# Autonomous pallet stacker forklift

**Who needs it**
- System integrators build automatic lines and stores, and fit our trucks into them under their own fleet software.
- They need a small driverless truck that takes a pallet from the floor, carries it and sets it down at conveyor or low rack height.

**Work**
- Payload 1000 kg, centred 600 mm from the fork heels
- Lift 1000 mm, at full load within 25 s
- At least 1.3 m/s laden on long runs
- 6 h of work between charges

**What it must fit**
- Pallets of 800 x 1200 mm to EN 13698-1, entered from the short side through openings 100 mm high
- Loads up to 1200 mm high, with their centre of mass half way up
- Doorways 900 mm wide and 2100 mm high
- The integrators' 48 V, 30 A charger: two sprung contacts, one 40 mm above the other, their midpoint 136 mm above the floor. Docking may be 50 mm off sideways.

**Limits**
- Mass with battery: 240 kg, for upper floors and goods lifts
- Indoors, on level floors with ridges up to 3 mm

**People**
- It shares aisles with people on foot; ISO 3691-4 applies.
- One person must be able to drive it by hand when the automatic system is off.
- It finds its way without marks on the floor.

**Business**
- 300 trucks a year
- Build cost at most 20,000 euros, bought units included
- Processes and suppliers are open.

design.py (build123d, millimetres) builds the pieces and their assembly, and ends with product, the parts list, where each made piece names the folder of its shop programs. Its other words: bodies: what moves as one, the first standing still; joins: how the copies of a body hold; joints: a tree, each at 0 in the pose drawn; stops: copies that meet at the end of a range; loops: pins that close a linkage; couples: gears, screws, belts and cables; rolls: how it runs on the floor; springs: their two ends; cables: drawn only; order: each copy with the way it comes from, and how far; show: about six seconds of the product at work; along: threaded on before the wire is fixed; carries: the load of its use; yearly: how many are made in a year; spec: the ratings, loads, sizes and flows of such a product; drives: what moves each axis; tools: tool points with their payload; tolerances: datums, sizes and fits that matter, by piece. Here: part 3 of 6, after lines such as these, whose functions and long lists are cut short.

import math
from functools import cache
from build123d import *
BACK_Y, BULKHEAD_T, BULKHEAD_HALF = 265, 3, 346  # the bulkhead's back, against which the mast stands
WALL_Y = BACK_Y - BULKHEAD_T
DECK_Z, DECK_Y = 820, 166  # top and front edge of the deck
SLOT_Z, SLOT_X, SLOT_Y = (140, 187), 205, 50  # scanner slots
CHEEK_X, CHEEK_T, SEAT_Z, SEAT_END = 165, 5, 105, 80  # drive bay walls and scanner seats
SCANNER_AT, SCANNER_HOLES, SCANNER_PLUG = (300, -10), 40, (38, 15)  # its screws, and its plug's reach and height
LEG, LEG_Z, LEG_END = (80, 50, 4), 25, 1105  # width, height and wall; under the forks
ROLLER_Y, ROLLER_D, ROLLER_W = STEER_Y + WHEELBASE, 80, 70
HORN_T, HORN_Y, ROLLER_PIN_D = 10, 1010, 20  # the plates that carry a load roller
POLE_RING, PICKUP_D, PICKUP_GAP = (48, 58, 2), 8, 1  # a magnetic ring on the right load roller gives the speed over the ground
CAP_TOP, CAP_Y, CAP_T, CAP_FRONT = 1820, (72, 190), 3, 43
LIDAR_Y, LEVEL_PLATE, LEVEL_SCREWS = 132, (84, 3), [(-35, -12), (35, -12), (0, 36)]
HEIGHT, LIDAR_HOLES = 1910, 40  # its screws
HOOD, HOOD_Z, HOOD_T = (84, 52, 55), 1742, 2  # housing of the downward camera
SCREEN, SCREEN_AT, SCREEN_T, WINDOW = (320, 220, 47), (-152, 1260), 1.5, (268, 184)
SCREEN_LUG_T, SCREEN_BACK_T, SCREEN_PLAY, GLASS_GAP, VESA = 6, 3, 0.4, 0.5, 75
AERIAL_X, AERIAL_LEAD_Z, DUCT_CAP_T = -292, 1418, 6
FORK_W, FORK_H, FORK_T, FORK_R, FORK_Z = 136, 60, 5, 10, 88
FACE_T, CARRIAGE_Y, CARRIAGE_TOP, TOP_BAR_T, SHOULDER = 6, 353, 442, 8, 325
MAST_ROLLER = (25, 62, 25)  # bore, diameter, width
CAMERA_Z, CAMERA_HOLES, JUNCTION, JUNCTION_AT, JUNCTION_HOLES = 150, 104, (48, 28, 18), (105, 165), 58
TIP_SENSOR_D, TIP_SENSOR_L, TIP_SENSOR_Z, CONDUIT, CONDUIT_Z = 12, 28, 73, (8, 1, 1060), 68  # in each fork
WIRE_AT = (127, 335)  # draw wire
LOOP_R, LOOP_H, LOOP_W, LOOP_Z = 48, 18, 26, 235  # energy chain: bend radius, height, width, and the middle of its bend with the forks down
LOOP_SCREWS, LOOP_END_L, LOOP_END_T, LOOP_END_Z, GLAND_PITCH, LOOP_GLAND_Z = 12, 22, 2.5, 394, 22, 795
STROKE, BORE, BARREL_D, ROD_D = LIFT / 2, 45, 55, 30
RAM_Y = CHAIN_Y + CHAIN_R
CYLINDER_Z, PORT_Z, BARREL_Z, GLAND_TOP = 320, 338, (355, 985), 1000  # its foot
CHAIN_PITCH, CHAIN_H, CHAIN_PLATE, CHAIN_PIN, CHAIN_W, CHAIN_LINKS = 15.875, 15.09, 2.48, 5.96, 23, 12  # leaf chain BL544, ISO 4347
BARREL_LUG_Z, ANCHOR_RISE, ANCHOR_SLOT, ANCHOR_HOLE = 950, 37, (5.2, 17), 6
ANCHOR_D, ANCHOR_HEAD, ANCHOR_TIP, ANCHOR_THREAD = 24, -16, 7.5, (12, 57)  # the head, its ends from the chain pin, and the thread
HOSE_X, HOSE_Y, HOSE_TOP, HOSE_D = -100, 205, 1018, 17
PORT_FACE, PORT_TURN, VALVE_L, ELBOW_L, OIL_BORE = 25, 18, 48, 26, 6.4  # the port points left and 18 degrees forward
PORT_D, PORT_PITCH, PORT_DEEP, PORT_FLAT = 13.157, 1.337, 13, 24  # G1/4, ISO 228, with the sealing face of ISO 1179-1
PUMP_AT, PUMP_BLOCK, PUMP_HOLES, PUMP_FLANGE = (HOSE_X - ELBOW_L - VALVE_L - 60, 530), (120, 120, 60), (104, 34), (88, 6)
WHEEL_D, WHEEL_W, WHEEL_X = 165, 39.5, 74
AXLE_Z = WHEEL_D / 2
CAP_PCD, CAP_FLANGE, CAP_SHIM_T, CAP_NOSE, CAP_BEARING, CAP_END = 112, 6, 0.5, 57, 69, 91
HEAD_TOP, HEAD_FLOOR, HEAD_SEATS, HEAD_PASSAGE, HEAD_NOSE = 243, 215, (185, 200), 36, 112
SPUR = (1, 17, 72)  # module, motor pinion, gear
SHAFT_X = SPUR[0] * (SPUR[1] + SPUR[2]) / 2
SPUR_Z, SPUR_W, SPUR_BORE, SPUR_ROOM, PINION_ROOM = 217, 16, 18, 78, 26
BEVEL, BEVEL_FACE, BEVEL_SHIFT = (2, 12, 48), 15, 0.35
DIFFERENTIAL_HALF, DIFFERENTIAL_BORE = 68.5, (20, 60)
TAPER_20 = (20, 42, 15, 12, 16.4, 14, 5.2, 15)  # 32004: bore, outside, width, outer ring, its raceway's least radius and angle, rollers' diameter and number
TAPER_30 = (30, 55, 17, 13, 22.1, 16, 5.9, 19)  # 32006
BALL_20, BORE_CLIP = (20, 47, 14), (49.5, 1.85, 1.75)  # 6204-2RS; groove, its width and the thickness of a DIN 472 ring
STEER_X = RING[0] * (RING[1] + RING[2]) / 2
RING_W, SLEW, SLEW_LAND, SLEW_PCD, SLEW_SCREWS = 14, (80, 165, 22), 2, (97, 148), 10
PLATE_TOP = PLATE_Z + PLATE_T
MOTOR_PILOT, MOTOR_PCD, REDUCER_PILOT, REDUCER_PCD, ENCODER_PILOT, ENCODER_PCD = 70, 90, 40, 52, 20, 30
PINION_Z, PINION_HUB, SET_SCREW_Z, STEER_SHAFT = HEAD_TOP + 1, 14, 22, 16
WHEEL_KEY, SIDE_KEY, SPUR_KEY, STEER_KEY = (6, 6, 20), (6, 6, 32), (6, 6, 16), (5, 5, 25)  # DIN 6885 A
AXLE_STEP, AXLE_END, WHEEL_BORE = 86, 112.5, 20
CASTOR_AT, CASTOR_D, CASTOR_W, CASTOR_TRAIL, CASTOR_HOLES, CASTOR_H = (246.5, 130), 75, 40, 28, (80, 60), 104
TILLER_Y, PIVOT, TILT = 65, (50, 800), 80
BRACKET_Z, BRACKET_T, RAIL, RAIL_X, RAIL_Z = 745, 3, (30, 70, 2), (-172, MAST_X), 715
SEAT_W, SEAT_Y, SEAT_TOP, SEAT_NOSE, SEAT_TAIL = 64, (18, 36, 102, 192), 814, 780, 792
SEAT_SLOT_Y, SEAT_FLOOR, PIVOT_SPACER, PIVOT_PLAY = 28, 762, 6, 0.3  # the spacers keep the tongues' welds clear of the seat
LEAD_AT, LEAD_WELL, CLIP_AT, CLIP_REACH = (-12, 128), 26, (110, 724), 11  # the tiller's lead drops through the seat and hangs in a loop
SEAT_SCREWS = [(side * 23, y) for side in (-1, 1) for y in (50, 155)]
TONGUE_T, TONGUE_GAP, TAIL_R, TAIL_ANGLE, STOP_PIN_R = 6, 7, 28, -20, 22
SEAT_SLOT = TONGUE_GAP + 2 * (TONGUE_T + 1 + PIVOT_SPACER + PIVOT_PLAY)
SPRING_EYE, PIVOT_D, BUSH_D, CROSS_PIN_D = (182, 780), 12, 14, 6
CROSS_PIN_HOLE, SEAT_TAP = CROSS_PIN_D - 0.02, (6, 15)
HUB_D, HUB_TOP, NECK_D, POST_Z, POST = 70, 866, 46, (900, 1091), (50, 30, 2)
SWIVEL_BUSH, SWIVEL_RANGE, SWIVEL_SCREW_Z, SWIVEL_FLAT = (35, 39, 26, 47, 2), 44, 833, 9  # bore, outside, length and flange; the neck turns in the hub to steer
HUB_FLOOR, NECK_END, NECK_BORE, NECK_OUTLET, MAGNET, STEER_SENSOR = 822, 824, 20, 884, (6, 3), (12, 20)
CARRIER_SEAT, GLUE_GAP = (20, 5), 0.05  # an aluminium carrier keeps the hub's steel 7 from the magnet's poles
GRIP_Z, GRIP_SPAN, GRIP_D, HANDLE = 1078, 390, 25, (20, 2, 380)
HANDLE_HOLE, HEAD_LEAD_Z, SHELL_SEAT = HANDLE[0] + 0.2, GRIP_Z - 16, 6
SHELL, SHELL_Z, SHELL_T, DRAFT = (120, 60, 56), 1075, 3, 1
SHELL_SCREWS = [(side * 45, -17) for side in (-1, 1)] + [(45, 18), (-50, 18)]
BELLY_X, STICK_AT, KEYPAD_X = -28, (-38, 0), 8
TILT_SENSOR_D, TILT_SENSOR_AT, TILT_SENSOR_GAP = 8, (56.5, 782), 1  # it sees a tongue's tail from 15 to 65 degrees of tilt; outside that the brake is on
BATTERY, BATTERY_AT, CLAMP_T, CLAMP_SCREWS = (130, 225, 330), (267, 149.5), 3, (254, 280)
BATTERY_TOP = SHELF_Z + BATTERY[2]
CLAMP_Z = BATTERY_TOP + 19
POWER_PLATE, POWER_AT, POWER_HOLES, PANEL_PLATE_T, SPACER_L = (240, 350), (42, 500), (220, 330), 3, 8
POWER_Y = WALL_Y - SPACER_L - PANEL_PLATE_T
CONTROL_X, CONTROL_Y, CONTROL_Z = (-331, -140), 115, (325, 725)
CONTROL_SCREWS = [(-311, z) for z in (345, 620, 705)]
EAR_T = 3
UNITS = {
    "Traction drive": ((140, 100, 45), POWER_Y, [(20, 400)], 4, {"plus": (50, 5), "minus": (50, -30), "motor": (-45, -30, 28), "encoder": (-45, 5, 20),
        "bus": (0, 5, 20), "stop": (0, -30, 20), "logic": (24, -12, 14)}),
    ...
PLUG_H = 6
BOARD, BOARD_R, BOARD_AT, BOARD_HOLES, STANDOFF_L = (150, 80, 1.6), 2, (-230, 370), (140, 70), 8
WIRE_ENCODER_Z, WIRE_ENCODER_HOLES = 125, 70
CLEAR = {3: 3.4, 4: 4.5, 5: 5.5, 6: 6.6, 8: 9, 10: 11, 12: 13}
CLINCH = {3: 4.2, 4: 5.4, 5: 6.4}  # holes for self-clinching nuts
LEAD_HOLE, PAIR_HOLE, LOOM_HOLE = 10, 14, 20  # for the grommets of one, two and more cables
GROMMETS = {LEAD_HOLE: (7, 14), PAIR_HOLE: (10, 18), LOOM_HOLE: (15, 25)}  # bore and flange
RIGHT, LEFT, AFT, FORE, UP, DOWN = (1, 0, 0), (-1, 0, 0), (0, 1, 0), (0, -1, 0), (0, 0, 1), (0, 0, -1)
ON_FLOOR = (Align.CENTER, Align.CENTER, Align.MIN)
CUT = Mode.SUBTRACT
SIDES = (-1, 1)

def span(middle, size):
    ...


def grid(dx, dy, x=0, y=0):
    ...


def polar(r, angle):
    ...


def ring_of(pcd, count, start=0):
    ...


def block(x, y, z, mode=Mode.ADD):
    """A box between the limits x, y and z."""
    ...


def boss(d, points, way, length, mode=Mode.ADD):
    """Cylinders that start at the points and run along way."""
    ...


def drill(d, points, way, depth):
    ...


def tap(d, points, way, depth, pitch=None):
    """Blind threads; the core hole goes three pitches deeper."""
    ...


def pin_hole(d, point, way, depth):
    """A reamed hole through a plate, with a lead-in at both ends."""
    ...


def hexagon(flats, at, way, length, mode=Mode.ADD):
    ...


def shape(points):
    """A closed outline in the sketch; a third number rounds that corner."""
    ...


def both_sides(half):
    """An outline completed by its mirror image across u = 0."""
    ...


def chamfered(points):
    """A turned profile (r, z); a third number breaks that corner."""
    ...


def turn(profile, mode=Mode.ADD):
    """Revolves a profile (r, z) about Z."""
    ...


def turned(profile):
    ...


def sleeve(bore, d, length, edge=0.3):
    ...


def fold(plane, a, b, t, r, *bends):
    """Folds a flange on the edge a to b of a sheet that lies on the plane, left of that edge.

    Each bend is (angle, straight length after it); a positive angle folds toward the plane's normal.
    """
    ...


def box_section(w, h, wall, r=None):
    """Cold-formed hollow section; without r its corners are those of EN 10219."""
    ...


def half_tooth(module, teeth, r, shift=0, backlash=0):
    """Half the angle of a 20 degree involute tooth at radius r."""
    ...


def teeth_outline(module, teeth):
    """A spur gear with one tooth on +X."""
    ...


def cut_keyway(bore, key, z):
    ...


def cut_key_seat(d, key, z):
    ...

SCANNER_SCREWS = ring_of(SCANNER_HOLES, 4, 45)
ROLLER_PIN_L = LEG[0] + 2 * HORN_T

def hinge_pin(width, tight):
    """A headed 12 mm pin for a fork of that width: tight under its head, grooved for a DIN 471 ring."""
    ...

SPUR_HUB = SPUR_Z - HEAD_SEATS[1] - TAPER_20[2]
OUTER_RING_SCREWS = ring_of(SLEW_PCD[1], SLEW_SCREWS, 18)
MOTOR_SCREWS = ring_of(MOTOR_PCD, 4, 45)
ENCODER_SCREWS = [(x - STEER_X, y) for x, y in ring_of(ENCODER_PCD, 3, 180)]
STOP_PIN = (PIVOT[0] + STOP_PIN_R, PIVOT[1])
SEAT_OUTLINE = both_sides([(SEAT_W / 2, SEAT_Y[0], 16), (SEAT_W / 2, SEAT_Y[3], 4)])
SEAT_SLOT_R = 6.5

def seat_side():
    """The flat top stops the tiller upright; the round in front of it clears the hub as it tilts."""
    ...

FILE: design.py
def make_tiller_seat():
    tail = SEAT_Y[3]
    with BuildPart() as seat:
        with BuildSketch(Plane.XY.offset(BRACKET_Z)):
            add(shape(SEAT_OUTLINE))
        extrude(amount=SEAT_TOP - BRACKET_Z)
        with BuildSketch(Plane.YZ):
            add(seat_side())
        extrude(amount=SEAT_W, both=True, mode=Mode.INTERSECT)
        with BuildSketch(Plane.XY.offset(SEAT_FLOOR)):
            add(shape(both_sides([(SEAT_SLOT / 2, SEAT_SLOT_Y, SEAT_SLOT_R), (SEAT_SLOT / 2, tail)])))
        extrude(amount=SEAT_TOP - SEAT_FLOOR, mode=CUT)
        drill(PIVOT_D, [(-SEAT_W / 2, *PIVOT)], RIGHT, SEAT_W)
        drill(CROSS_PIN_HOLE, [(-SEAT_W / 2, *p) for p in (STOP_PIN, SPRING_EYE)], RIGHT, SEAT_W)
        tap(SEAT_TAP[0], [(x, y, BRACKET_Z) for x, y in SEAT_SCREWS], UP, SEAT_TAP[1])
        drill(LEAD_WELL, [(*LEAD_AT, BRACKET_Z)], UP, SEAT_FLOOR - BRACKET_Z + 1)
        drill(TILT_SENSOR_D, [(-SEAT_W / 2, *TILT_SENSOR_AT)], RIGHT, SEAT_W / 2)
    return seat.part


def make_tongue():
    """One of the two plates under the tiller's hub. Origin on the pivot; its tail takes the gas spring and meets the stop pin."""
    top = SEAT_TOP - PIVOT[1]
    with BuildPart() as tongue:
        with BuildSketch(Plane.YZ):
            Circle(12)
            add(shape([(-12, 0), (12, 0), (15, 6, 3), (40, top - 4), (40, top), (-12, top)]))
            with Locations(polar(TAIL_R / 2, TAIL_ANGLE - 90)):
                SlotCenterToCenter(TAIL_R, 16, rotation=TAIL_ANGLE - 90)
        extrude(amount=TONGUE_T)
        pin_hole(BUSH_D, (0, 0, 0), RIGHT, TONGUE_T)
        pin_hole(CROSS_PIN_HOLE, (0, *polar(TAIL_R, TAIL_ANGLE - 90)), RIGHT, TONGUE_T)
    return tongue.part


HUB_H, HUB_BASE, BUSH_END = HUB_TOP - SEAT_TOP, HUB_FLOOR - SEAT_TOP, HUB_TOP - SEAT_TOP + SWIVEL_BUSH[4] - SWIVEL_BUSH[2] - 0.5
TILLER_HUB = [(0, 0), (HUB_D / 2, 0, 1), (HUB_D / 2, HUB_H, 1), (SWIVEL_BUSH[1] / 2, HUB_H, 0.5), (SWIVEL_BUSH[1] / 2, BUSH_END), (18, BUSH_END), (18, HUB_BASE),
              (0, HUB_BASE)]
NECK_L, NECK_SHOULDER, NECK_FLOOR = POST_Z[0] - NECK_END, HUB_TOP + SWIVEL_BUSH[4] - NECK_END, STEER_SENSOR[1] + 4
TILLER_NECK = [(STEER_SENSOR[0] / 2, 0), (SWIVEL_BUSH[0] / 2 - 0.025, 0, 1), (SWIVEL_BUSH[0] / 2 - 0.025, NECK_SHOULDER), (NECK_D / 2, NECK_SHOULDER, 0.5),
               (NECK_D / 2, NECK_L, 0.5), (NECK_BORE / 2, NECK_L), (NECK_BORE / 2, NECK_FLOOR), (STEER_SENSOR[0] / 2, NECK_FLOOR)]
CARRIER_R, CARRIER_POCKET = CARRIER_SEAT[0] / 2 - GLUE_GAP, MAGNET[0] + 2 * GLUE_GAP
MAGNET_CARRIER = [(0, -CARRIER_SEAT[1]), (CARRIER_R, -CARRIER_SEAT[1], 0.5), (CARRIER_R, 0, 0.3), (CARRIER_POCKET / 2, 0, 0.3), (CARRIER_POCKET / 2, -MAGNET[1]),
                  (0, -MAGNET[1])]
SWIVEL_SLOT, PIVOT_PIN = 6.5, hinge_pin(SEAT_W, 8)
SENSOR_LOCK, SENSOR_LOCK_Z = (3, 8), 12  # a set screw locks the steering sensor once its zero is set


def make_tiller_hub():
    with BuildPart() as hub:
        turn(TILLER_HUB)
        drill(CARRIER_SEAT[0], [(0, 0, HUB_BASE)], DOWN, CARRIER_SEAT[1])
        drill(6, [(0, 0, SWIVEL_SCREW_Z - SEAT_TOP)], AFT, HUB_D)
    return hub.part


def make_magnet_carrier():
    return turned(MAGNET_CARRIER)


def make_tiller_neck():
    """A screw in the hub reaches into its slot, keeps it in and ends its turn. Origin at its lower end."""
    with BuildPart() as neck:
        turn(TILLER_NECK)
        block(span(0, NECK_D), (SWIVEL_FLAT, NECK_D), span(SWIVEL_SCREW_Z - NECK_END, SWIVEL_SLOT), CUT)
        drill(12, [(0, 0, NECK_OUTLET - NECK_END)], AFT, NECK_D)
        drill(SENSOR_LOCK[0], [(0, 0, SENSOR_LOCK_Z)], FORE, NECK_D)
    return neck.part


def make_pivot_pin():
    return turned(PIVOT_PIN)


def make_tiller_post():
    with BuildPart() as post:
        with BuildSketch():
            box_section(*POST)
        extrude(amount=POST_Z[1] - POST_Z[0])
        drill(HANDLE_HOLE, [(-POST[0] / 2, 0, GRIP_Z - POST_Z[0])], RIGHT, POST[0])
        drill(LEAD_HOLE, [(0, POST[1] / 2, HEAD_LEAD_Z - POST_Z[0])], FORE, POST[2])
    return post.part


def make_handlebar():
    with BuildPart() as bar:
        with BuildSketch():
            Circle(HANDLE[0] / 2)
            Circle(HANDLE[0] / 2 - HANDLE[1], mode=CUT)
        extrude(amount=HANDLE[2] / 2, both=True)
    return bar.part


def shell_form(side, wall=0):
    """The head's outer form on one side of its parting, or the room inside that wall."""
    w, d, h = SHELL
    with BuildPart() as form:
        with BuildSketch(Plane.XZ):
            RectangleRounded(w - 2 * wall, h - 2 * wall, 9 - wall)
        extrude(amount=-side * (d / 2 - wall), taper=DRAFT)
        fillet(form.faces().sort_by(Axis.Y)[-1 if side > 0 else 0].edges(), 4.5 - wall)
    return form.part


def drafted(d, points, way, length, mode=Mode.ADD):
    """Cones that start with the diameter d and widen along way."""
    with Locations(*[Plane(p, z_dir=way) for p in points]):
        Cone(d / 2, d / 2 + length * math.tan(math.radians(0.6 * DRAFT)), length, align=ON_FLOOR, mode=mode)


def head_shell(side):
    """Half of the tiller's head, parted at y = 0 and clamped on the handlebar."""
    w, d, h = SHELL
    bar, deep = GRIP_Z - SHELL_Z, d / 2 - SHELL_T
    posts = [(x, 0, z) for x, z in SHELL_SCREWS]
    outside, room = shell_form(side), shell_form(side, SHELL_T)
    with BuildPart() as shell:
        add(outside)
        add(room, mode=CUT)
        drafted(8.4 if side > 0 else 6.2, posts, (0, side, 0), deep)
        drill(HANDLE[0], [(-w / 2, 0, bar)], RIGHT, w)
        for x, z, half, reach, r in ((0, -h / 2, POST[0] / 2, POST[1] / 2, 4), (BELLY_X, h / 2 - SHELL_T - 1, 14, 6, 0.5)):  # notches for the post and the button
            with BuildSketch(Plane.XY.offset(z)):
                with Locations((x, 0)):
                    add(shape(both_sides([(half + 0.5, 0), (half + 0.2, side * (reach + 0.3), r)])))
            extrude(amount=SHELL_T + 1, mode=CUT)
        if side > 0:
            drill(CLEAR[3], posts, AFT, d / 2)
            drafted(5.8, [(x, SHELL_SEAT, z) for x, z in SHELL_SCREWS], AFT, d / 2, CUT)
            drill(12.3, [(STICK_AT[0], d / 2, STICK_AT[1])], FORE, SHELL_T)
            drill(12, [(0, d / 2, HEAD_LEAD_Z - SHELL_Z)], FORE, SHELL_T)
        else:
            drafted(2.1, [(x, 2 - deep, z) for x, z in SHELL_SCREWS], AFT, deep - 2, CUT)
    return shell.part


def make_front_shell():
    return head_shell(-1)


def make_rear_shell():
    return head_shell(1)

# ---------------------------------------------------------------- electrical plates and board

def ears(plate):
    """Where the screws of the cased units go on the plate whose face is at that y."""
    return [(x + s * (w / 2 + 6), z + s * (h / 2 - 8)) for (w, h, d), y, places, *_ in UNITS.values() if y == plate for x, z in places for s in SIDES]


POWER_SCREWS, UNIT_SCREWS = ears(POWER_Y), ears(CONTROL_Y)
BOARD_PILLARS = [(k * BOARD_HOLES[0] / 2, y) for k in (-1, 0, 1) for y in span(0, BOARD_HOLES[1])]
BOARD_SCREWS = [(BOARD_AT[0] + x, BOARD_AT[1] + z) for x, z in BOARD_PILLARS]


def make_power_plate():
    with BuildPart() as plate:
        with BuildSketch(Plane.XZ):
            with Locations(POWER_AT):
                RectangleRounded(*POWER_PLATE, 6)
            with Locations(*grid(*POWER_HOLES, *POWER_AT)):
                Circle(CLEAR[5] / 2, mode=CUT)
            with Locations(*POWER_SCREWS):
                Circle(CLINCH[4] / 2, mode=CUT)
        extrude(amount=-PANEL_PLATE_T)
    return plate.part


def make_control_plate():
    """Stands in front of the pump unit and is folded back to the bulkhead."""
    t, face = PANEL_PLATE_T, Plane.XZ.offset(-PANEL_PLATE_T)
    r = 4
    x = CONTROL_X[0] + r + t
    with BuildPart() as plate:
        with BuildSketch(face):
            add(shape([(x, CONTROL_Z[0]), (CONTROL_X[1], CONTROL_Z[0], 6), (CONTROL_X[1], CONTROL_Z[1], 6), (x, CONTROL_Z[1])]))
            with Locations(*UNIT_SCREWS):
                Circle(CLINCH[4] / 2, mode=CUT)
            with Locations(*BOARD_SCREWS):
                Circle(CLINCH[3] / 2, mode=CUT)
        extrude(amount=t)
        fold(face, (x, CONTROL_Z[1]), (x, CONTROL_Z[0]), t, r, (-90, WALL_Y - CONTROL_Y - 2 * (r + t)), (-90, 27))
        drill(CLINCH[5], [(u, WALL_Y - CONTROL_Y, z) for u, z in CONTROL_SCREWS], FORE, t)
    return plate.part


def make_battery_clamp():
    """Lies over the battery and hooks down its front. Origin on its underside, at the bulkhead."""
    t, half = CLAMP_T, 24
    front = BATTERY_AT[1] - BATTERY[1] / 2 - WALL_Y + t
    with BuildPart() as clamp:
        with BuildSketch():
            add(shape(both_sides([(half, front), (half, -2 * t)])))
        extrude(amount=t)
        fold(Plane.XY, (half, -2 * t), (-half, -2 * t), t, t, (90, 24))
        fold(Plane.XY, (-half, front), (half, front), t, t, (-90, 40))
        with BuildSketch(Plane.XZ):  # slots take up the battery's height
            with Locations(*[(x - BATTERY_AT[0], CLAMP_Z - BATTERY_TOP) for x in CLAMP_SCREWS]):
                SlotOverall(CLEAR[5] + 3, CLEAR[5], rotation=90)
        extrude(amount=t, mode=CUT)
    return clamp.part


def make_output_board():
    with BuildPart() as board:
        with BuildSketch():
            RectangleRounded(*BOARD[:2], BOARD_R)
            with Locations(*BOARD_PILLARS):
                Circle(1.6, mode=CUT)
        extrude(amount=BOARD[2])
    return board.part


# ---------------------------------------------------------------- standard parts and bought units

def shank(d, length):
    return [(0, -length), (d / 2, -length, min(0.12 * d, 0.6)), (d / 2, 0)]


@cache
def cap_screw(d, length):
    """ISO 4762"""
    head, key = {3: (5.5, 2.5), 4: (7, 3), 5: (8.5, 4), 6: (10, 5), 8: (13, 6), 12: (18, 10)}[d]
    with BuildPart() as screw:
        turn([*shank(d, length), (head / 2, 0), (head / 2, d, 0.1 * d), (0, d)])
        hexagon(key, (0, 0, d), DOWN, 0.55 * d, CUT)
    return screw.part


@cache
def button_screw(d, length):
    """ISO 7380"""
    head, key = {3: (5.7, 2), 4: (7.6, 2.5), 5: (9.5, 3), 6: (10.5, 4), 8: (14, 5)}[d]
    high = 0.55 * d
    with BuildPart() as screw:
        turn([*shank(d, length), (head / 2, 0), (head / 2, 0.15 * high), (0.44 * head, 0.45 * high), (0.34 * head, 0.78 * high), (0.23 * head, high), (0, high)])
        hexagon(key, (0, 0, high), DOWN, 0.6 * high, CUT)
    return screw.part


@cache
def sunk_screw(d, length):
    """ISO 10642"""
    with BuildPart() as screw:
        turn([*shank(d, length)[:2], (d / 2, -0.62 * d), (1.12 * d, 0), (0, 0)])
        hexagon({3: 2, 6: 4}[d], (0, 0, 0), DOWN, 0.4 * d, CUT)
    return screw.part


def set_screw(d, length):
    """ISO 4026"""
    with BuildPart() as screw:
        turn([*shank(d, length), (0, 0)])
        hexagon(d / 2, (0, 0, 0), DOWN, 0.4 * length, CUT)
    return screw.part


@cache
def tapping_screw(d, length):
    with BuildPart() as screw:
        turn([(0, -length), (0.3, -length), (d / 2, 0.8 * d - length), (d / 2, 0), (0.95 * d, 0), (0.95 * d, 0.83 * d, 0.33 * d), (0, 0.83 * d)])
        for w, h in ((0.6, d), (d, 0.6)):
            block(span(0, w), span(0, h), (0.4 * d, d), CUT)
    return screw.part


@cache
def nut(d, flats, high):
    with BuildPart() as piece:
        hexagon(flats, (0, 0, 0), UP, high)
        turn([(d / 2, 0), (flats / 2, 0), (0.6 * flats, 0.06 * flats), (0.6 * flats, high - 0.06 * flats), (flats / 2, high), (d / 2, high)], Mode.INTERSECT)
    return piece.part


def dowel(d, length):
    return turned([(0, 0), (d / 2, 0, 0.1 * d), (d / 2, length, 0.1 * d), (0, length)])


def plain_ring(bore, d, length):
    return turned([p[:2] for p in sleeve(bore, d, length)])


@cache
def flanged_bush(bore=PIVOT_D, d=BUSH_D, length=7, flange=20, t=1):
    return turned([(bore / 2, t - length), (d / 2, t - length, 0.5), (d / 2, 0), (flange / 2, 0), (flange / 2, t), (bore / 2, t)])


@cache
def clinch_nut(d):
    outside, high = {3: (6.3, 1.5), 4: (7.9, 2), 5: (8.7, 2)}[d]
    return turned([(d / 2, -0.9), (CLINCH[d] / 2, -0.9), (CLINCH[d] / 2, 0), (outside / 2, 0), (outside / 2, high), (d / 2, high)])


def shaft_nut():
    """Slotted, with a nylon ring."""
    with BuildPart() as piece:
        turn([(7.5, 0), (12, 0, 0.5), (12, 6), (10.5, 6), (10.5, 8.3, 1), (7.5, 8.3)])
        with PolarLocations(12, 4):
            Box(4, 4, 12, mode=CUT)
    return piece.part


def e_clip():
    """DIN 6799, size 5"""
    with BuildPart() as clip:
        with BuildSketch():
            Circle(5.5)
            Circle(2.5, mode=CUT)
            add(shape(both_sides([(2.05, 0), (2.05, 2), (3, 6)])), mode=CUT)
        extrude(amount=0.7)
    return clip.part


def cable_gland():
    with BuildPart() as gland:
        turn([(3, -8), (6, -8, 0.5), (6, 5.5), (8.3, 5.5), (8.3, 17), (6, 22), (3, 22)])
        hexagon(15, (0, 0, 0), UP, 3.5)
        drill(6, [(0, 0, 0)], UP, 3.5)
    return gland.part


CLIP_D, CLIP_T = 6, 1.2


def p_clip():
    """Its lower leg lies on z = 0; the cable runs along Y."""
    r = CLIP_D / 2 + CLIP_T
    with BuildPart() as clip:
        boss(2 * r, [(0, -5, r)], AFT, 10)
        block((0, CLIP_REACH + 5), span(0, 10), (0, 2 * CLIP_T))
        drill(CLIP_D, [(0, -5, r)], AFT, 10)
        drill(4.4, [(CLIP_REACH, 0, 0)], UP, 2 * CLIP_T)
    return clip.part


@cache
def circlip(groove, t, wide):
    """DIN 471"""
    with BuildPart() as ring:
        with BuildSketch():
            with Locations((0, 0.2 * wide)):
                Circle(groove / 2 + 0.8 * wide)
            with Locations(*[(s * 1.2 * wide, -groove / 2 - 0.4 * wide) for s in SIDES]):
                Circle(0.75 * wide)
                Circle(0.3 * wide, mode=CUT)
            Circle(groove / 2, mode=CUT)
            Rectangle(1.1 * wide, groove, align=(Align.CENTER, Align.MAX), mode=CUT)
        extrude(amount=t)
    return ring.part


def bore_circlip():
    """DIN 472"""
    groove, _, t = BORE_CLIP
    with BuildPart() as ring:
        with BuildSketch():
            Circle(groove / 2)
            with Locations((0, -0.8)):
                Circle(groove / 2 - 3.6, mode=CUT)
            with Locations(*[(s * 7, 4.6 - groove / 2) for s in SIDES]):
                Circle(3.2)
                Circle(1.25, mode=CUT)
            Rectangle(8, groove, align=(Align.CENTER, Align.MAX), mode=CUT)
        extrude(amount=t)
    return ring.part


TIE_BORE, TIE_RISE = 16, 11.5


@cache
def cable_tie():
    """A tie on its mount, which lies on z = 0; the cables run along X."""
    with BuildPart() as tie:
        Box(20, 20, 3, align=ON_FLOOR)
        boss(TIE_BORE + 2.4, [(-2.3, 0, TIE_RISE)], RIGHT, 4.6)
        drill(TIE_BORE, [(-2.3, 0, TIE_RISE)], RIGHT, 4.6)
    return tie.part


@cache
def loop_end():
    """End link of the energy chain. Origin between its screws; the chain leaves along +X."""
    with BuildPart() as link:
        block((-8, LOOP_END_L), span(0, LOOP_W), (0, LOOP_H))
        block((-8, LOOP_END_L), span(0, LOOP_W - 2 * LOOP_END_T), (LOOP_END_T, LOOP_H), CUT)
        block((LOOP_END_L - 8, LOOP_END_L), span(0, LOOP_W), (LOOP_H - 2, LOOP_H))
        drill(CLEAR[4], [(0, y, 0) for y in span(0, LOOP_SCREWS)], UP, LOOP_END_T)
    return link.part


def parallel_key(key):
    """DIN 6885 A; it lies along X with its floor on z = 0."""
    with BuildPart() as piece:
        with BuildSketch():
            SlotOverall(key[2], key[0])
        extrude(amount=key[1])
        chamfer(piece.edges().group_by(Axis.Z)[0] + piece.edges().group_by(Axis.Z)[-1], 0.3)
    return piece.part


def shaft_seal(d, outer):
    r, o = d / 2, outer / 2
    return turned([(o, 0, 0.5), (o, 7, 0.5), (o - 2, 7), (o - 2, 2), (r + 2.1, 2), (r + 2.8, 5.6), (r + 1.6, 6.6), (r - 0.3, 5), (r + 1.5, 0)])


@cache
def grommet(hole, panel):
    (bore, outside), flange = GROMMETS[hole], 2
    with BuildPart() as ring:
        with Locations((0, 0, flange / 2), (0, 0, -panel - flange / 2)):
            Cylinder(outside / 2, flange)
        fillet(ring.edges().filter_by(GeomType.CIRCLE), 0.4 * flange)
        boss(hole, [(0, 0, 0)], DOWN, panel)
        drill(bore, [(0, 0, flange)], DOWN, panel + 2 * flange)
    return ring.part


def standoff():
    with BuildPart() as piece:
        hexagon(5.5, (0, 0, 0), UP, STANDOFF_L)
        boss(3, [(0, 0, 0)], DOWN, 6)
        drill(3, [(0, 0, STANDOFF_L)], DOWN, 6)
    return piece.part


def raceway(bearing, z):
    """Radius of a taper bearing's outer raceway at the height z."""
    return bearing[4] + z * math.tan(math.radians(bearing[5]))


def taper_outer(bearing):
    bore, d, width, outer = bearing[:4]
    return turned([(raceway(bearing, 0), 0), (d / 2, 0, 1), (d / 2, outer), (raceway(bearing, outer), outer)])


@cache
def taper_inner(bearing):
    """The inner ring with its rollers."""
    bore, d, width, outer, least, lean, roller, count = bearing
    low, high = 0.13 * width, 0.81 * width
    middle, seat = (low + high) / 2, lambda z: raceway(bearing, z) - roller + 0.2
    with BuildPart() as ring:
        turn([(bore / 2, 0), (seat(low) + 0.7, 0), (seat(low) + 0.7, low), (seat(low), low), (seat(high), high), (seat(high) + 2, high), (seat(high) + 2, width),
              (bore / 2, width, 1)])
        with Locations(*[Rot(0, 0, k * 360 / count) * Pos(raceway(bearing, middle) - 0.53 * roller, 0, middle) * Rot(0, lean, 0) for k in range(count)]):
            Cylinder(roller / 2, high - low - 1)
    return ring.part


def bevel_gear(teeth, mate, shift, body):
    """A straight bevel gear with its apex at the origin, its body toward +Z and a gap on +X. body: the profile behind and inside the teeth, from heel to toe."""
    module = BEVEL[0]
    cone, reach = math.atan2(teeth, mate), module * math.hypot(teeth, mate) / 2
    virtual, toe = teeth / math.cos(cone), 1 - BEVEL_FACE / reach
    pitch_r = module * virtual / 2
    along, out = Vector(math.sin(cone), 0, math.cos(cone)), Vector(math.cos(cone), 0, -math.sin(cone))
    point = lambda f, rise, across=0: (along * reach + out * rise + Vector(0, across, 0)) * f
    tip, root = module * (1 + shift), module * (shift - 1.25)
    flank = []
    for k in range(7):
        r = pitch_r + root + (tip + 0.3 - root) * k / 6
        u, v = polar(r, 180 / virtual - half_tooth(module, virtual, r, shift, 0.2))
        flank.append((u - pitch_r, v))
    flank.append((tip + 1, flank[-1][1]))
    gap = Solid.make_loft([Wire.make_polygon([point(f, u, v) for u, v in flank + [(u, -v) for u, v in flank[::-1]]]) for f in (toe - 0.02, 1.02)], ruled=True)
    corners = [point(toe, root - 0.5), point(toe, tip), point(1, tip), point(1, root - 1.5)]
    turn([(p.X, p.Z) for p in corners] + body)
    with PolarLocations(0, teeth):
        add(gap, mode=CUT)


def differential():
    """The case with its crown wheel and two journals; the half shafts are keyed to the side gears inside. Origin at the bevel gears' apex."""
    (bore, deep), (near, far), back = DIFFERENTIAL_BORE, span(SHAFT_X, 2 * DIFFERENTIAL_HALF), SHAFT_X + 26
    r, seat = TAPER_30[0] / 2 + 0.008, DIFFERENTIAL_HALF - CAP_BEARING + TAPER_30[2]
    with BuildPart() as case:
        bevel_gear(BEVEL[2], BEVEL[1], -BEVEL_SHIFT, [(44, 19), (38, 19), (38, back, 4), (18, back), (18, far - seat), (r, far - seat), (r, far, 0.5), (0, far),
                                                      (0, near), (r, near, 0.5), (r, near + seat), (18, near + seat), (18, 11.5)])
        for end, way in ((near, 1), (far, -1)):
            drill(bore, [(0, 0, end)], (0, 0, way), deep)
            cut_keyway(bore, SIDE_KEY, (end, end + way * deep))
    return case.part


SPUR_KEY_Z, STEER_KEY_Z = SPUR_Z + 6.5, PINION_Z + 15


def bevel_pinion():
    """Cut on its shaft."""
    z, r = lambda height: height - AXLE_Z, SPUR_BORE / 2 - 0.01
    collar, step, thread = z(HEAD_SEATS[0] - TAPER_20[2]), z(SPUR_Z - SPUR_HUB - 0.75), z(SPUR_Z + SPUR_W - 0.5)
    with BuildPart() as pinion:
        bevel_gear(BEVEL[1], BEVEL[2], BEVEL_SHIFT, [(9, 53), (13, 58), (13, collar), (10.005, collar), (10.005, step, 0.5), (r, step), (r, thread), (7.5, thread),
                                                     (7.5, z(HEAD_TOP - 1), 0.6), (0, z(HEAD_TOP - 1)), (0, 34)])
        cut_key_seat(SPUR_BORE, SPUR_KEY, z(SPUR_KEY_Z))
    return pinion.part


def wheel_centre():
    """Dished over the axle cap; its inner side is at z = 0."""
    hub = AXLE_STEP - WHEEL_X
    with BuildPart() as centre:
        turn([(65, 0), (70, 0), (70, WHEEL_W), (65, WHEEL_W), (63, 27), (22, 27), (19, WHEEL_W), (WHEEL_BORE / 2, WHEEL_W), (WHEEL_BORE / 2, hub, 0.5), (14.2, hub), (14.2, 17),
              (20, 20), (63, 20)])
        drill(24, [(x, y, 0) for x, y in ring_of(88, 6)], UP, WHEEL_W)
        cut_keyway(WHEEL_BORE, WHEEL_KEY, (0, WHEEL_W))
    return centre.part


def tyre(bore, d, width):
    return turned([(bore / 2, 0), (d / 2, 0, 3), (d / 2, width, 3), (bore / 2, width)])


def roller_core():
    return turned([(23.49, 0, 0.5), (29, 0), (29, ROLLER_W), (23.49, ROLLER_W, 0.5), (23.49, ROLLER_W - 14), (21, ROLLER_W - 14), (21, 14), (23.49, 14)])


def track_roller_inner():
    return turned([(12.5, 0, 0.5), (18, 0), (18, 3), (20, 3), (20, 22), (18, 22), (18, 25), (12.5, 25, 0.5)])


def track_roller_outer():
    return turned([(18.3, 0.5), (MAST_ROLLER[1] / 2, 0.5, 1), (MAST_ROLLER[1] / 2, 24.5, 1), (18.3, 24.5), (18.3, 22.1), (20.03, 22.1), (20.03, 2.9), (18.3, 2.9)])


SLEW_TRACK, SLEW_SINK = 62, 5.4


def slew_inner():
    r, mid = SLEW_TRACK, SLEW[2] / 2
    screws = [(x, y, SLEW[2]) for x, y in ring_of(SLEW_PCD[0], SLEW_SCREWS)]
    with BuildPart() as ring:
        turn([(SLEW[0] / 2, 0, 0.8), (r - 0.25, 0), (r - 0.25, mid - 6), (r + 5.9, mid), (r - 0.25, mid + 6), (r - 0.25, SLEW[2]), (SLEW[0] / 2, SLEW[2], 0.8)])
        drill(CLEAR[5], screws, DOWN, SLEW[2])
        drill(9.5, screws, DOWN, SLEW_SINK)
    return ring.part


def slew_outer():
    r, mid = SLEW_TRACK, SLEW[2] / 2
    with BuildPart() as ring:
        turn([(r + 0.25, 0), (SLEW[1] / 2, 0, 1), (SLEW[1] / 2, SLEW[2], 1), (r + 0.25, SLEW[2]), (r + 0.25, mid + 5.56), (r + 5.95, mid), (r + 0.25, mid - 5.56)])
        drill(5, [(x, y, SLEW[2]) for x, y in OUTER_RING_SCREWS], DOWN, 14)
    return ring.part


def motor_frame(size, z, corner):
    with BuildSketch(Plane.XY.offset(z[0])) as section:
        add(shape(chamfered([(x, y, corner) for x, y in ((-size / 2, -size / 2), (size / 2, -size / 2), (size / 2, size / 2), (-size / 2, size / 2))])))
    extrude(section.sketch, z[1] - z[0])


MOTOR_L, BRAKE_L, MOTOR_FLANGE = 125, 76, 10
BRAKE_DISC, BRAKE_STAGES, BRAKE_SOCKET = (56, 5), (10, 44), 12  # each stage has its own disc, springs, coil and socket


def traction_motor():
    """80 mm servo flange; its face is at z = 0."""
    with BuildPart() as case:
        motor_frame(80, (0, MOTOR_FLANGE), 3)
        motor_frame(80, (MOTOR_FLANGE, MOTOR_L), 25)
        boss(MOTOR_PILOT - 0.04, [(0, 0, 0)], DOWN, 3)
        block(span(0, 26), (-48, -38), (92, 118))  # power socket
        drill(20.06, [(0, 0, -3)], UP, MOTOR_L + 3)
        drill(42, [(0, 0, 15)], UP, MOTOR_L - 30)
        drill(CLEAR[6], [(x, y, 0) for x, y in MOTOR_SCREWS], UP, MOTOR_FLANGE)
    return case.part


def traction_rotor():
    """The pinion is cut on the motor's shaft."""
    end, step = SPUR_Z - 1 - PLATE_TOP, MOTOR_L + BRAKE_STAGES[-1] + BRAKE_DISC[1]
    with BuildPart() as rotor:
        turn([(0, end + SPUR_W + 2), (10, end + SPUR_W + 2, 1), (10, 15.2), (20.5, 15.2), (20.5, MOTOR_L - 15.2), (10, MOTOR_L - 15.2), (10, step),
              (4, step), (4, MOTOR_L + BRAKE_L + 8), (0, MOTOR_L + BRAKE_L + 8)])
        boss(BRAKE_DISC[0], [(0, 0, MOTOR_L + z) for z in BRAKE_STAGES], UP, BRAKE_DISC[1])
        with BuildSketch(Plane.XY.offset(end)):
            add(teeth_outline(*SPUR[:2]))
        extrude(amount=SPUR_W + 3.5)
    return rotor.part


def traction_brake():
    with BuildPart() as brake:
        motor_frame(80, (0, BRAKE_L), 25)
        drill(20.5, [(0, 0, 0)], UP, BRAKE_L)
        for z in BRAKE_STAGES:
            drill(BRAKE_DISC[0] + 2, [(0, 0, z - 0.3)], UP, BRAKE_DISC[1] + 0.6)
            block(span(0, 16), (-46, -38), span(z + BRAKE_SOCKET, 16))
    return brake.part


def motor_encoder(d):
    with BuildPart() as cap:
        turn([(5, 0), (d / 2, 0), (d / 2, 26, 3), (0, 26), (0, 12), (5, 12)])
        block(span(0, 16), (-d / 2 - 6, -d / 2 + 2), (5, 21))
    return cap.part


REDUCER_L, STEER_MOTOR_L = 82, 100


def steer_reducer():
    with BuildPart() as case:
        turn([(8.03, -3), (REDUCER_PILOT / 2 - 0.02, -3, 0.5), (REDUCER_PILOT / 2 - 0.02, 0), (30, 0, 0.5), (30, 60), (0, 60), (0, 26), (20, 26), (20, 16), (8.03, 16)])
        motor_frame(60, (60, REDUCER_L), 4)
        drill(5, [(x, y, 0) for x, y in ring_of(REDUCER_PCD, 4, 45)], UP, 10)
    return case.part


def steer_motor():
    with BuildPart() as motor:
        motor_frame(60, (0, 8), 4)
        motor_frame(60, (8, STEER_MOTOR_L), 15)
        block(span(0, 22), (-38, -28), (70, 92))
    return motor.part


def steer_output():
    end, r = PINION_Z + 1 - PLATE_TOP, STEER_SHAFT / 2 - 0.01
    with BuildPart() as shaft:
        turn([(0, end), (r, end, 0.5), (r, 16.1), (19, 16.1), (19, 25.9), (0, 25.9)])
        cut_key_seat(STEER_SHAFT, STEER_KEY, STEER_KEY_Z - PLATE_TOP)
    return shaft.part


def angle_encoder():
    with BuildPart() as case:
        turn([(3.02, -4), (ENCODER_PILOT / 2 - 0.02, -4, 0.5), (ENCODER_PILOT / 2 - 0.02, 0), (19, 0), (19, 44, 2), (0, 44), (0, 14), (9, 14), (9, 10), (3.02, 10)])
        drill(3, [(x + STEER_X, y, 0) for x, y in ENCODER_SCREWS], UP, 6)
        boss(12, [(0, 0, 44)], UP, 10)
    return case.part


def encoder_shaft():
    with BuildPart() as shaft:
        turn([(0, -30), (2.99, -30, 0.4), (2.99, 10.1), (8.5, 10.1), (8.5, 13.9), (0, 13.9)])
        block(span(0, 6), (2.5, 4), (-30, -14), CUT)
    return shaft.part


CASTOR_AXLE = (0, CASTOR_TRAIL, CASTOR_D / 2 - CASTOR_H)


def castor_plate():
    with BuildPart() as plate:
        with BuildSketch():
            RectangleRounded(CASTOR_HOLES[0] + 20, CASTOR_HOLES[1] + 20, 8)
            with Locations(*grid(*CASTOR_HOLES)):
                Circle(CLEAR[8] / 2, mode=CUT)
        extrude(amount=-4)
        turn([(0, -4), (30, -4), (30, -13), (7, -13), (7, -21.2), (12, -21.2), (12, -25), (0, -25)])
    return plate.part


def castor_fork():
    half = CASTOR_W / 2 + 2
    with BuildPart() as fork:
        with BuildSketch(Plane.YZ):
            add(shape([(-28, -17), (30, -17), (CASTOR_TRAIL + 13, CASTOR_AXLE[2] - 12, 10), (CASTOR_TRAIL - 9, CASTOR_AXLE[2] - 12, 10), (-28, -26)]))
        extrude(amount=half + 4, both=True)
        block((-half, half), (-50, 50), (-100, -21), CUT)
        boss(60, [(0, 0, -13.1)], DOWN, 4)
        drill(14.1, [(0, 0, 0)], DOWN, 30)
        boss(12, [(-half - 4, *CASTOR_AXLE[1:])], RIGHT, 2 * half + 8)
        for s in SIDES:
            hexagon(17, (s * (half + 4), *CASTOR_AXLE[1:]), (s, 0, 0), 5)
    return fork.part


def castor_wheel():
    r, w = CASTOR_D / 2, CASTOR_W / 2
    return turned([(6.03, -w - 1.8), (11, -w - 1.8), (11, 3 - w), (26, 3 - w), (28, -w), (r, -w, 3), (r, w, 3), (28, w), (26, w - 3), (11, w - 3),
                   (11, w + 1.8), (6.03, w + 1.8)])


@cache
def chain_run():
    """The links next to an anchor, which never reach the pulley."""
    with BuildPart() as chain:
        for k in range(CHAIN_LINKS):
            with BuildSketch(*[Plane.XZ.offset((n - 0.5) * CHAIN_PLATE + 0.05) for n in ((-3.5, -0.5, 0.5, 3.5) if k % 2 else (-2.5, -1.5, 1.5, 2.5))]):
                with Locations((0, (k + 0.5) * CHAIN_PITCH)):
                    Rectangle(CHAIN_H - 4, CHAIN_PITCH)
                    with GridLocations(0, CHAIN_PITCH, 1, 2):
                        Circle(CHAIN_H / 2)
            extrude(amount=CHAIN_PLATE - 0.1)
        boss(CHAIN_PIN, [(0, -CHAIN_W / 2, (k + 1) * CHAIN_PITCH) for k in range(CHAIN_LINKS)], AFT, CHAIN_W)
        drill(ANCHOR_HOLE, [(0, -CHAIN_W / 2, 0)], AFT, CHAIN_W)
    return chain.part


def chain_pin():
    r, groove = CHAIN_PIN / 2, ANCHOR_D + 0.2
    return turned([(0, -2), (4.5, -2, 0.4), (4.5, 0), (r, 0), (r, groove), (2.5, groove), (2.5, groove + 0.75), (r, groove + 0.75), (r, groove + 2.5, 0.4), (0, groove + 2.5)])


def piston_seal():
    """Heel at z = 0, lips toward the pressure."""
    return turned([(17.5, 0.4), (17.9, 0), (22.1, 0), (22.3, 2.8), (23, 5.7), (21.9, 7), (21, 7), (20, 3.9), (19, 7), (18.1, 7), (17.1, 5.7), (17.5, 2.8)])


def guide_ring():
    with BuildPart() as ring:
        turn([p[:2] for p in sleeve(42, BORE - 0.06, 9.7)])
        block((0, BORE), span(0, 2), (0, 10), CUT)
    return ring.part


def wiper():
    return turned([(15.6, 0), (19, 0), (19, 5), (17.5, 5), (15.6, 8), (14.7, 8), (16, 4)])


ELBOW_RISE, NUT_DEPTH = 30, 10


def inline_valve():
    """Its stud enters a port at the origin along +X; its other end is a port."""
    with BuildPart() as valve:
        boss(PORT_D, [(0, 0, 0)], RIGHT, 11)
        hexagon(19, (0, 0, 0), LEFT, VALVE_L)
        drill(PORT_D, [(-VALVE_L, 0, 0)], RIGHT, PORT_DEEP)
        drill(OIL_BORE, [(-VALVE_L, 0, 0)], RIGHT, VALVE_L + 11)
    return valve.part


def elbow():
    """Adjustable elbow. Its stud enters the port at the origin along +X; its nipple points up."""
    with BuildPart() as fitting:
        boss(PORT_D, [(0, 0, 0)], RIGHT, 11)
        hexagon(19, (0, 0, 0), LEFT, 7)
        boss(14, [(0, 0, 0)], LEFT, ELBOW_L)
        block(span(-ELBOW_L, 18), span(0, 18), (-9, 14))
        boss(16, [(-ELBOW_L, 0, 0)], UP, ELBOW_RISE)
        drill(OIL_BORE, [(11, 0, 0)], LEFT, ELBOW_L + 14)
        drill(7, [(-ELBOW_L, 0, 0)], UP, ELBOW_RISE)
    return fitting.part


def swivel_nut(at):
    """M16 x 1.5 nut of an ISO 8434-1 fitting, screwed down on a nipple whose end is at that point."""
    hexagon(19, (at[0], at[1], at[2] - NUT_DEPTH), UP, 17)
    drill(16, [at], DOWN, NUT_DEPTH)
    drill(7, [at], UP, 7)


RISER_Z = (PUMP_AT[1] + ELBOW_RISE, DECK_Z + 28)


def riser():
    """Pipe from the pump unit, with a union that stands on the deck."""
    with BuildPart() as pipe:
        boss(10, [(0, 0, RISER_Z[0])], UP, DECK_Z - RISER_Z[0])
        hexagon(24, (0, 0, DECK_Z), UP, 16)
        boss(16, [(0, 0, DECK_Z)], UP, RISER_Z[1] - DECK_Z)
        swivel_nut((0, 0, RISER_Z[0]))
        drill(7, [(0, 0, RISER_Z[0])], UP, RISER_Z[1] - RISER_Z[0])
    return pipe.part


HOSE_REACH = Vector(0, RAM_Y) - Vector(polar(PORT_FACE + VALVE_L + ELBOW_L, PORT_TURN)) - Vector(HOSE_X, HOSE_Y)  # from the riser to the cylinder's elbow
HOSE_ENDS = [(0, 0, RISER_Z[1]), (0, HOSE_REACH.length, PORT_Z + ELBOW_RISE)]


def hose():
    r = HOSE_REACH.length / 2
    with BuildPart() as piece:
        with BuildSketch(Plane.XY.offset(HOSE_TOP - r)):
            Circle(HOSE_D / 2)
            Circle(OIL_BORE / 2, mode=CUT)
        revolve(axis=Axis((0, r, HOSE_TOP - r), LEFT), revolution_arc=180)
        for end in HOSE_ENDS:
            boss(HOSE_D, [end], UP, HOSE_TOP - r - end[2])
            boss(HOSE_D + 2, [end], UP, 24)  # ferrule
            swivel_nut(end)
            drill(OIL_BORE, [end], UP, HOSE_TOP - r - end[2])
    return piece.part


PUMP_Y, FLANGE_SCREWS = WALL_Y - PUMP_BLOCK[1] / 2, grid(PUMP_FLANGE[0], PUMP_FLANGE[0])


def pump_block():
    """Pump, relief valve and check valve in one block."""
    w, d, h = PUMP_BLOCK
    with BuildPart() as manifold:
        Box(w, d, h)
        drill(8, [(x, d / 2, z) for x, z in grid(*PUMP_HOLES)], FORE, 14)
        drill(PORT_D, [(w / 2, HOSE_Y - PUMP_Y, 0)], LEFT, 14)
        drill(7, [(w / 2, HOSE_Y - PUMP_Y, 0)], LEFT, 45)
        for s in SIDES:
            drill(6, [(x, y, s * h / 2) for x, y in FLANGE_SCREWS], (0, 0, -s), 12)
        hexagon(19, (-w / 2, -20, 0), LEFT, 12)  # relief valve
    return manifold.part


def pump_flange():
    with BuildSketch() as flange:
        RectangleRounded(108, 108, 10)
        with Locations(*FLANGE_SCREWS):
            Circle(CLEAR[6] / 2, mode=CUT)
    extrude(flange.sketch, PUMP_FLANGE[1])


def pump_motor():
    with BuildPart() as motor:
        pump_flange()
        turn([(0, 0), (53, 0), (53, 135), (55, 135), (55, 160, 6), (0, 160)])
        boss(8, [(x, -25, 160) for x in span(0, 40)], UP, 14)
    return motor.part


def pump_tank():
    with BuildPart() as tank:
        pump_flange()
        turn([(0, 0), (53, 0), (53, 175, 8), (0, 175)])
        turn([(0, 3), (51, 3), (51, 173, 7), (0, 173)], CUT)
        boss(26, [(45, 0, 30)], RIGHT, 26)  # filler
        boss(32, [(61, 0, 30)], RIGHT, 12)  # its breather cap
        drill(18, [(40, 0, 30)], RIGHT, 30)
        drill(2, [(65, 0, 30)], DOWN, 16)
    return tank.part


def lowering_valve():
    with BuildPart() as valve:
        hexagon(22, (0, 0, 0), UP, 8)
        turn([(0, 8), (18, 8, 2), (18, 48, 2), (7, 48), (7, 54), (0, 54)])
    return valve.part


def spring_eye(way):
    Cylinder(6, 6)
    block((0, way * 16), span(0, 9.6), span(0, 6))
    Cylinder(3.05, 6, mode=CUT)


def gas_spring_tube():
    """Its eye is at the origin, the rod leaves along +X."""
    with BuildPart() as tube:
        spring_eye(1)
        boss(15, [(16, 0, 0)], RIGHT, 70)
        drill(6.1, [(86, 0, 0)], LEFT, 66)
    return tube.part


def gas_spring_rod():
    with BuildPart() as rod:
        spring_eye(-1)
        boss(6, [(-16, 0, 0)], LEFT, 65)
    return rod.part


def grip():
    length = (GRIP_SPAN - SHELL[0]) / 2 - 1
    inside = (HANDLE[2] - SHELL[0]) / 2 - 1
    return turned([(HANDLE[0] / 2 - 0.25, 0), (GRIP_D / 2, 0, 1), (GRIP_D / 2, length, 3), (0, length), (0, inside), (HANDLE[0] / 2 - 0.25, inside)])


def belly_button():
    """Its waist lies in the parting of the two shells."""
    with BuildPart() as button:
        Box(37, 18, 10, align=ON_FLOOR)
        fillet(button.edges().group_by(Axis.Z)[-1], 2)
        block(span(0, 28), span(0, 12), (-SHELL_T - 0.3, 0))
        block(span(0, 34), span(0, 18), (-SHELL_T - 7, -SHELL_T - 0.3))
    return button.part


def thumb_stick():
    """The throttle."""
    return turned([(0, -10), (6, -10), (6, 0), (11, 0), (11, 3, 1), (4, 7), (4, 13), (8, 13), (8, 17, 1.5), (0, 17)])


def keypad():
    with BuildPart() as pad:
        with BuildSketch():
            RectangleRounded(56, 40, 4)
        extrude(amount=1.5)
        boss(12, [(x, 0, 0) for x in (-18, 0, 18)], UP, 3)  # raise, lower, horn
    return pad.part


DEVICE_DEEP, COLLAR_H, KEY_LOCK_H, ISOLATOR_NECK, ISOLATOR_BODY = 42, 11, 27, 22, (56, 44, 46)


def panel_device(d, high):
    """A one-piece 22 mm control, IEC 60947-5-1. Its collar stands on the panel at z = 0; its terminals are below."""
    return turned([(0, -DEVICE_DEEP), (10, -DEVICE_DEEP, 1), (10, -14), (11, -14, 0.5), (11, 0), (d / 2, 0), (d / 2, high, 1.5), (0, high)])


def stop_head():
    return turned([(0, 0), (19, 0), (19, 19), (21, 20), (21, 26, 1.5), (12, 28), (0, 28)])


def start_cap():
    return turned([(0, 0), (14, 0), (14, 10, 1), (0, 10)])


def key_bezel():
    return turned([(0, 0), (11, 0), (11, 9, 1), (0, 9)])


def isolator():
    """Its body lies against the underside of the deck, at z = 0."""
    w, d, h = ISOLATOR_BODY
    with BuildPart() as switch:
        Box(w, d, h, align=(Align.CENTER, Align.CENTER, Align.MAX))
        fillet(switch.edges().filter_by(Axis.Z), 5)
        boss(22, [(0, 0, 0)], UP, ISOLATOR_NECK + BULKHEAD_T)
        boss(8, [(0, 0, 0)], UP, ISOLATOR_NECK + BULKHEAD_T + 16)
        for x in span(0, w / 2):
            hexagon(13, (x, -12, -h), DOWN, PLUG_H)
    return switch.part


def isolator_knob():
    return turned([(4, 0), (16, 0, 1), (18, 28), (32, 31), (32, 38, 2), (0, 40), (0, 18), (4, 18)])


def switch_key():
    with BuildPart() as key:
        with BuildSketch(Plane.YZ):
            add(shape(both_sides([(3.5, 0), (3.5, 6), (10, 9, 2), (10, 22, 5)])))
            with Locations((0, 16)):
                Circle(2, mode=CUT)
        extrude(amount=1.2, both=True)
    return key.part


def barrel_sensor(d, length):
    """Threaded from end to end. It looks along +Z from the origin; its lead leaves at the other end."""
    return turned([(0, -length), (d / 2, -length, 0.5), (d / 2, 0, 0.5), (0, 0)])


TILT_SENSOR_L, SENSOR_HEAD = SEAT_W / 2 - TONGUE_GAP / 2 - TONGUE_T - TILT_SENSOR_GAP, (11, 5)
PICKUP_L, LEG_BUSH = (ROLLER_PIN_L - ROLLER_W) / 2 - POLE_RING[2] - PICKUP_GAP, (7, LEAD_HOLE, HORN_T + LEG[2] + 2, 14, 1)


def headed_sensor(d, length):
    """Its head seats on z = 0 and has a swivelling outlet at the side."""
    with BuildPart() as sensor:
        turn([*shank(d, length), (0, 0)])
        hexagon(SENSOR_HEAD[0], (0, 0, 0), UP, SENSOR_HEAD[1])
    return sensor.part


def tip_sensor():
    """Screwed into a fork's nose from behind; its head seats on z = 0 and it looks along -Z."""
    with BuildPart() as sensor:
        turn([*shank(TIP_SENSOR_D, FORK_T - 0.5), (TIP_SENSOR_D / 2, TIP_SENSOR_L, 1), (0, TIP_SENSOR_L)])
        hexagon(14, (0, 0, 0), UP, 6)
    return sensor.part

def junction_box():
    with BuildPart() as box:
        Box(*JUNCTION, align=ON_FLOOR)
        fillet(box.edges().filter_by(Axis.Z), 4)
        block(span(0, JUNCTION_HOLES + 10), span(0, 12), (0, EAR_T))
        drill(CLEAR[4], [(x, 0, 0) for x in span(0, JUNCTION_HOLES)], UP, EAR_T)
    return box.part


def sonar():
    with BuildPart() as sensor:
        with BuildSketch():
            SlotOverall(58, 34)
        extrude(amount=2)
        chamfer(sensor.edges().group_by(Axis.Z)[-1], 1)
        block(span(0, 44), span(0, 1), (1.5, 2), CUT)
        boss(18, [(0, 0, 0)], DOWN, 28)
    return sensor.part


def scanner():
    """It looks out along -Y; its plug is behind."""
    base = SLOT_Z[0] - SEAT_Z - CHEEK_T
    with BuildPart() as unit:
        Box(60, 60, base, align=ON_FLOOR)
        fillet(unit.edges().filter_by(Axis.Z), 6)
        turn([(0, base), (30, base), (28, base + 40), (30, base + 41), (30, base + 46, 2), (0, base + 46)])
        drill(5, [(x, y, 0) for x, y in SCANNER_SCREWS], UP, 9)
        boss(12, [(0, *SCANNER_PLUG)], FORE, 8)
    return unit.part


LIDAR_Z, LIDAR_BASE, LIDAR_SHOULDER = CAP_TOP + LEVEL_PLATE[1], 45, 5


def lidar_base():
    with BuildPart() as base:
        Box(62, 62, LIDAR_BASE, align=ON_FLOOR)
        fillet(base.edges().filter_by(Axis.Z), 7)
        chamfer(base.edges().group_by(Axis.Z)[-1], LIDAR_SHOULDER)
        boss(16, [(-31, 12, 28)], LEFT, 3)  # cap of the service socket
        block(span(2, 32), (-31, -30), (6, 24), CUT)
        drill(3, [(x, y, 0) for x, y in grid(LIDAR_HOLES, LIDAR_HOLES)], UP, 7)
    return base.part


def lidar_display():
    with BuildPart() as display:
        Box(32, 1, 18, align=ON_FLOOR)
    return display.part


def lidar_head():
    top = HEIGHT - LIDAR_Z - LIDAR_BASE
    return turned([(0, 0), (26, 0), (26, 3), (23.5, 4), (23.5, top - 10), (31, top - 9), (31, top - 5, 1.5), (20, top), (0, top)])


def down_camera():
    """Origin on its pivot."""
    w = HOOD[0] - 2 * HOOD_T
    with BuildPart() as camera:
        Box(w, 30, 36)
        fillet(camera.edges().filter_by(Axis.X), 5)
        boss(18, [(0, 0, -18)], DOWN, 18)
        for s in SIDES:
            drill(5, [(s * w / 2, 0, 0)], (-s, 0, 0), 10)
    return camera.part


def thumb_screw():
    return turned([*shank(5, 10), (4, 0), (4, 7), (8, 7, 0.5), (8, 17, 1), (0, 17)])


def pallet_camera():
    """Its front lies on z = 0."""
    with BuildPart() as camera:
        with BuildSketch():
            SlotOverall(CAMERA_HOLES + 16, 26)
            with GridLocations(CAMERA_HOLES, 0, 2, 1):
                Circle(CLEAR[4] / 2, mode=CUT)
        extrude(amount=-EAR_T)
        block(span(0, 88), span(0, 28), (-26, 0))
        boss(12, [(x, 0, 0) for x in (-26, 0, 26)], UP, 3)
    return camera.part


def monitor():
    """Open-frame touch monitor; its back lies on y = 0."""
    deep = SCREEN[2] - SCREEN_T - SCREEN_BACK_T - GLASS_GAP
    with BuildPart() as case:
        block(span(0, 170), (0, 6 - deep), span(0, 124))
        block(span(0, WINDOW[0] + 14), (6 - deep, 2 - deep), span(0, WINDOW[1] + 10))
        drill(4, [(x, 0, z) for x, z in grid(VESA, VESA)], FORE, 8)
    return case.part


def monitor_glass():
    with BuildPart() as glass:
        Box(WINDOW[0] + 14, 2, WINDOW[1] + 10, align=(Align.CENTER, Align.MIN, Align.CENTER))
    return glass.part


def aerial():
    return turned([(0, DUCT_CAP_T), (3, DUCT_CAP_T), (3, 0), (8, 0), (8, -14), (6, -15), (6.5, -36), (5, -37), (5, -74, 2), (0, -74)])


def wire_encoder():
    """Its back lies on y = 0; the wire leaves upward."""
    reach = WIRE_AT[1] - BACK_Y
    with BuildPart() as case:
        block(span(0, WIRE_ENCODER_HOLES + 12), (0, EAR_T), span(0, 30))
        block(span(0, 56), (0, reach + 8), span(0, 60))
        boss(10, [(0, reach, 30)], UP, 12)
        drill(CLEAR[3], [(x, 0, 0) for x in span(0, WIRE_ENCODER_HOLES)], AFT, EAR_T)
    return case.part


def wire_end():
    with BuildPart() as end:
        boss(5, [(0, 0, 0)], UP, TOP_BAR_T)
        hexagon(8, (0, 0, 0), DOWN, 12)
    return end.part
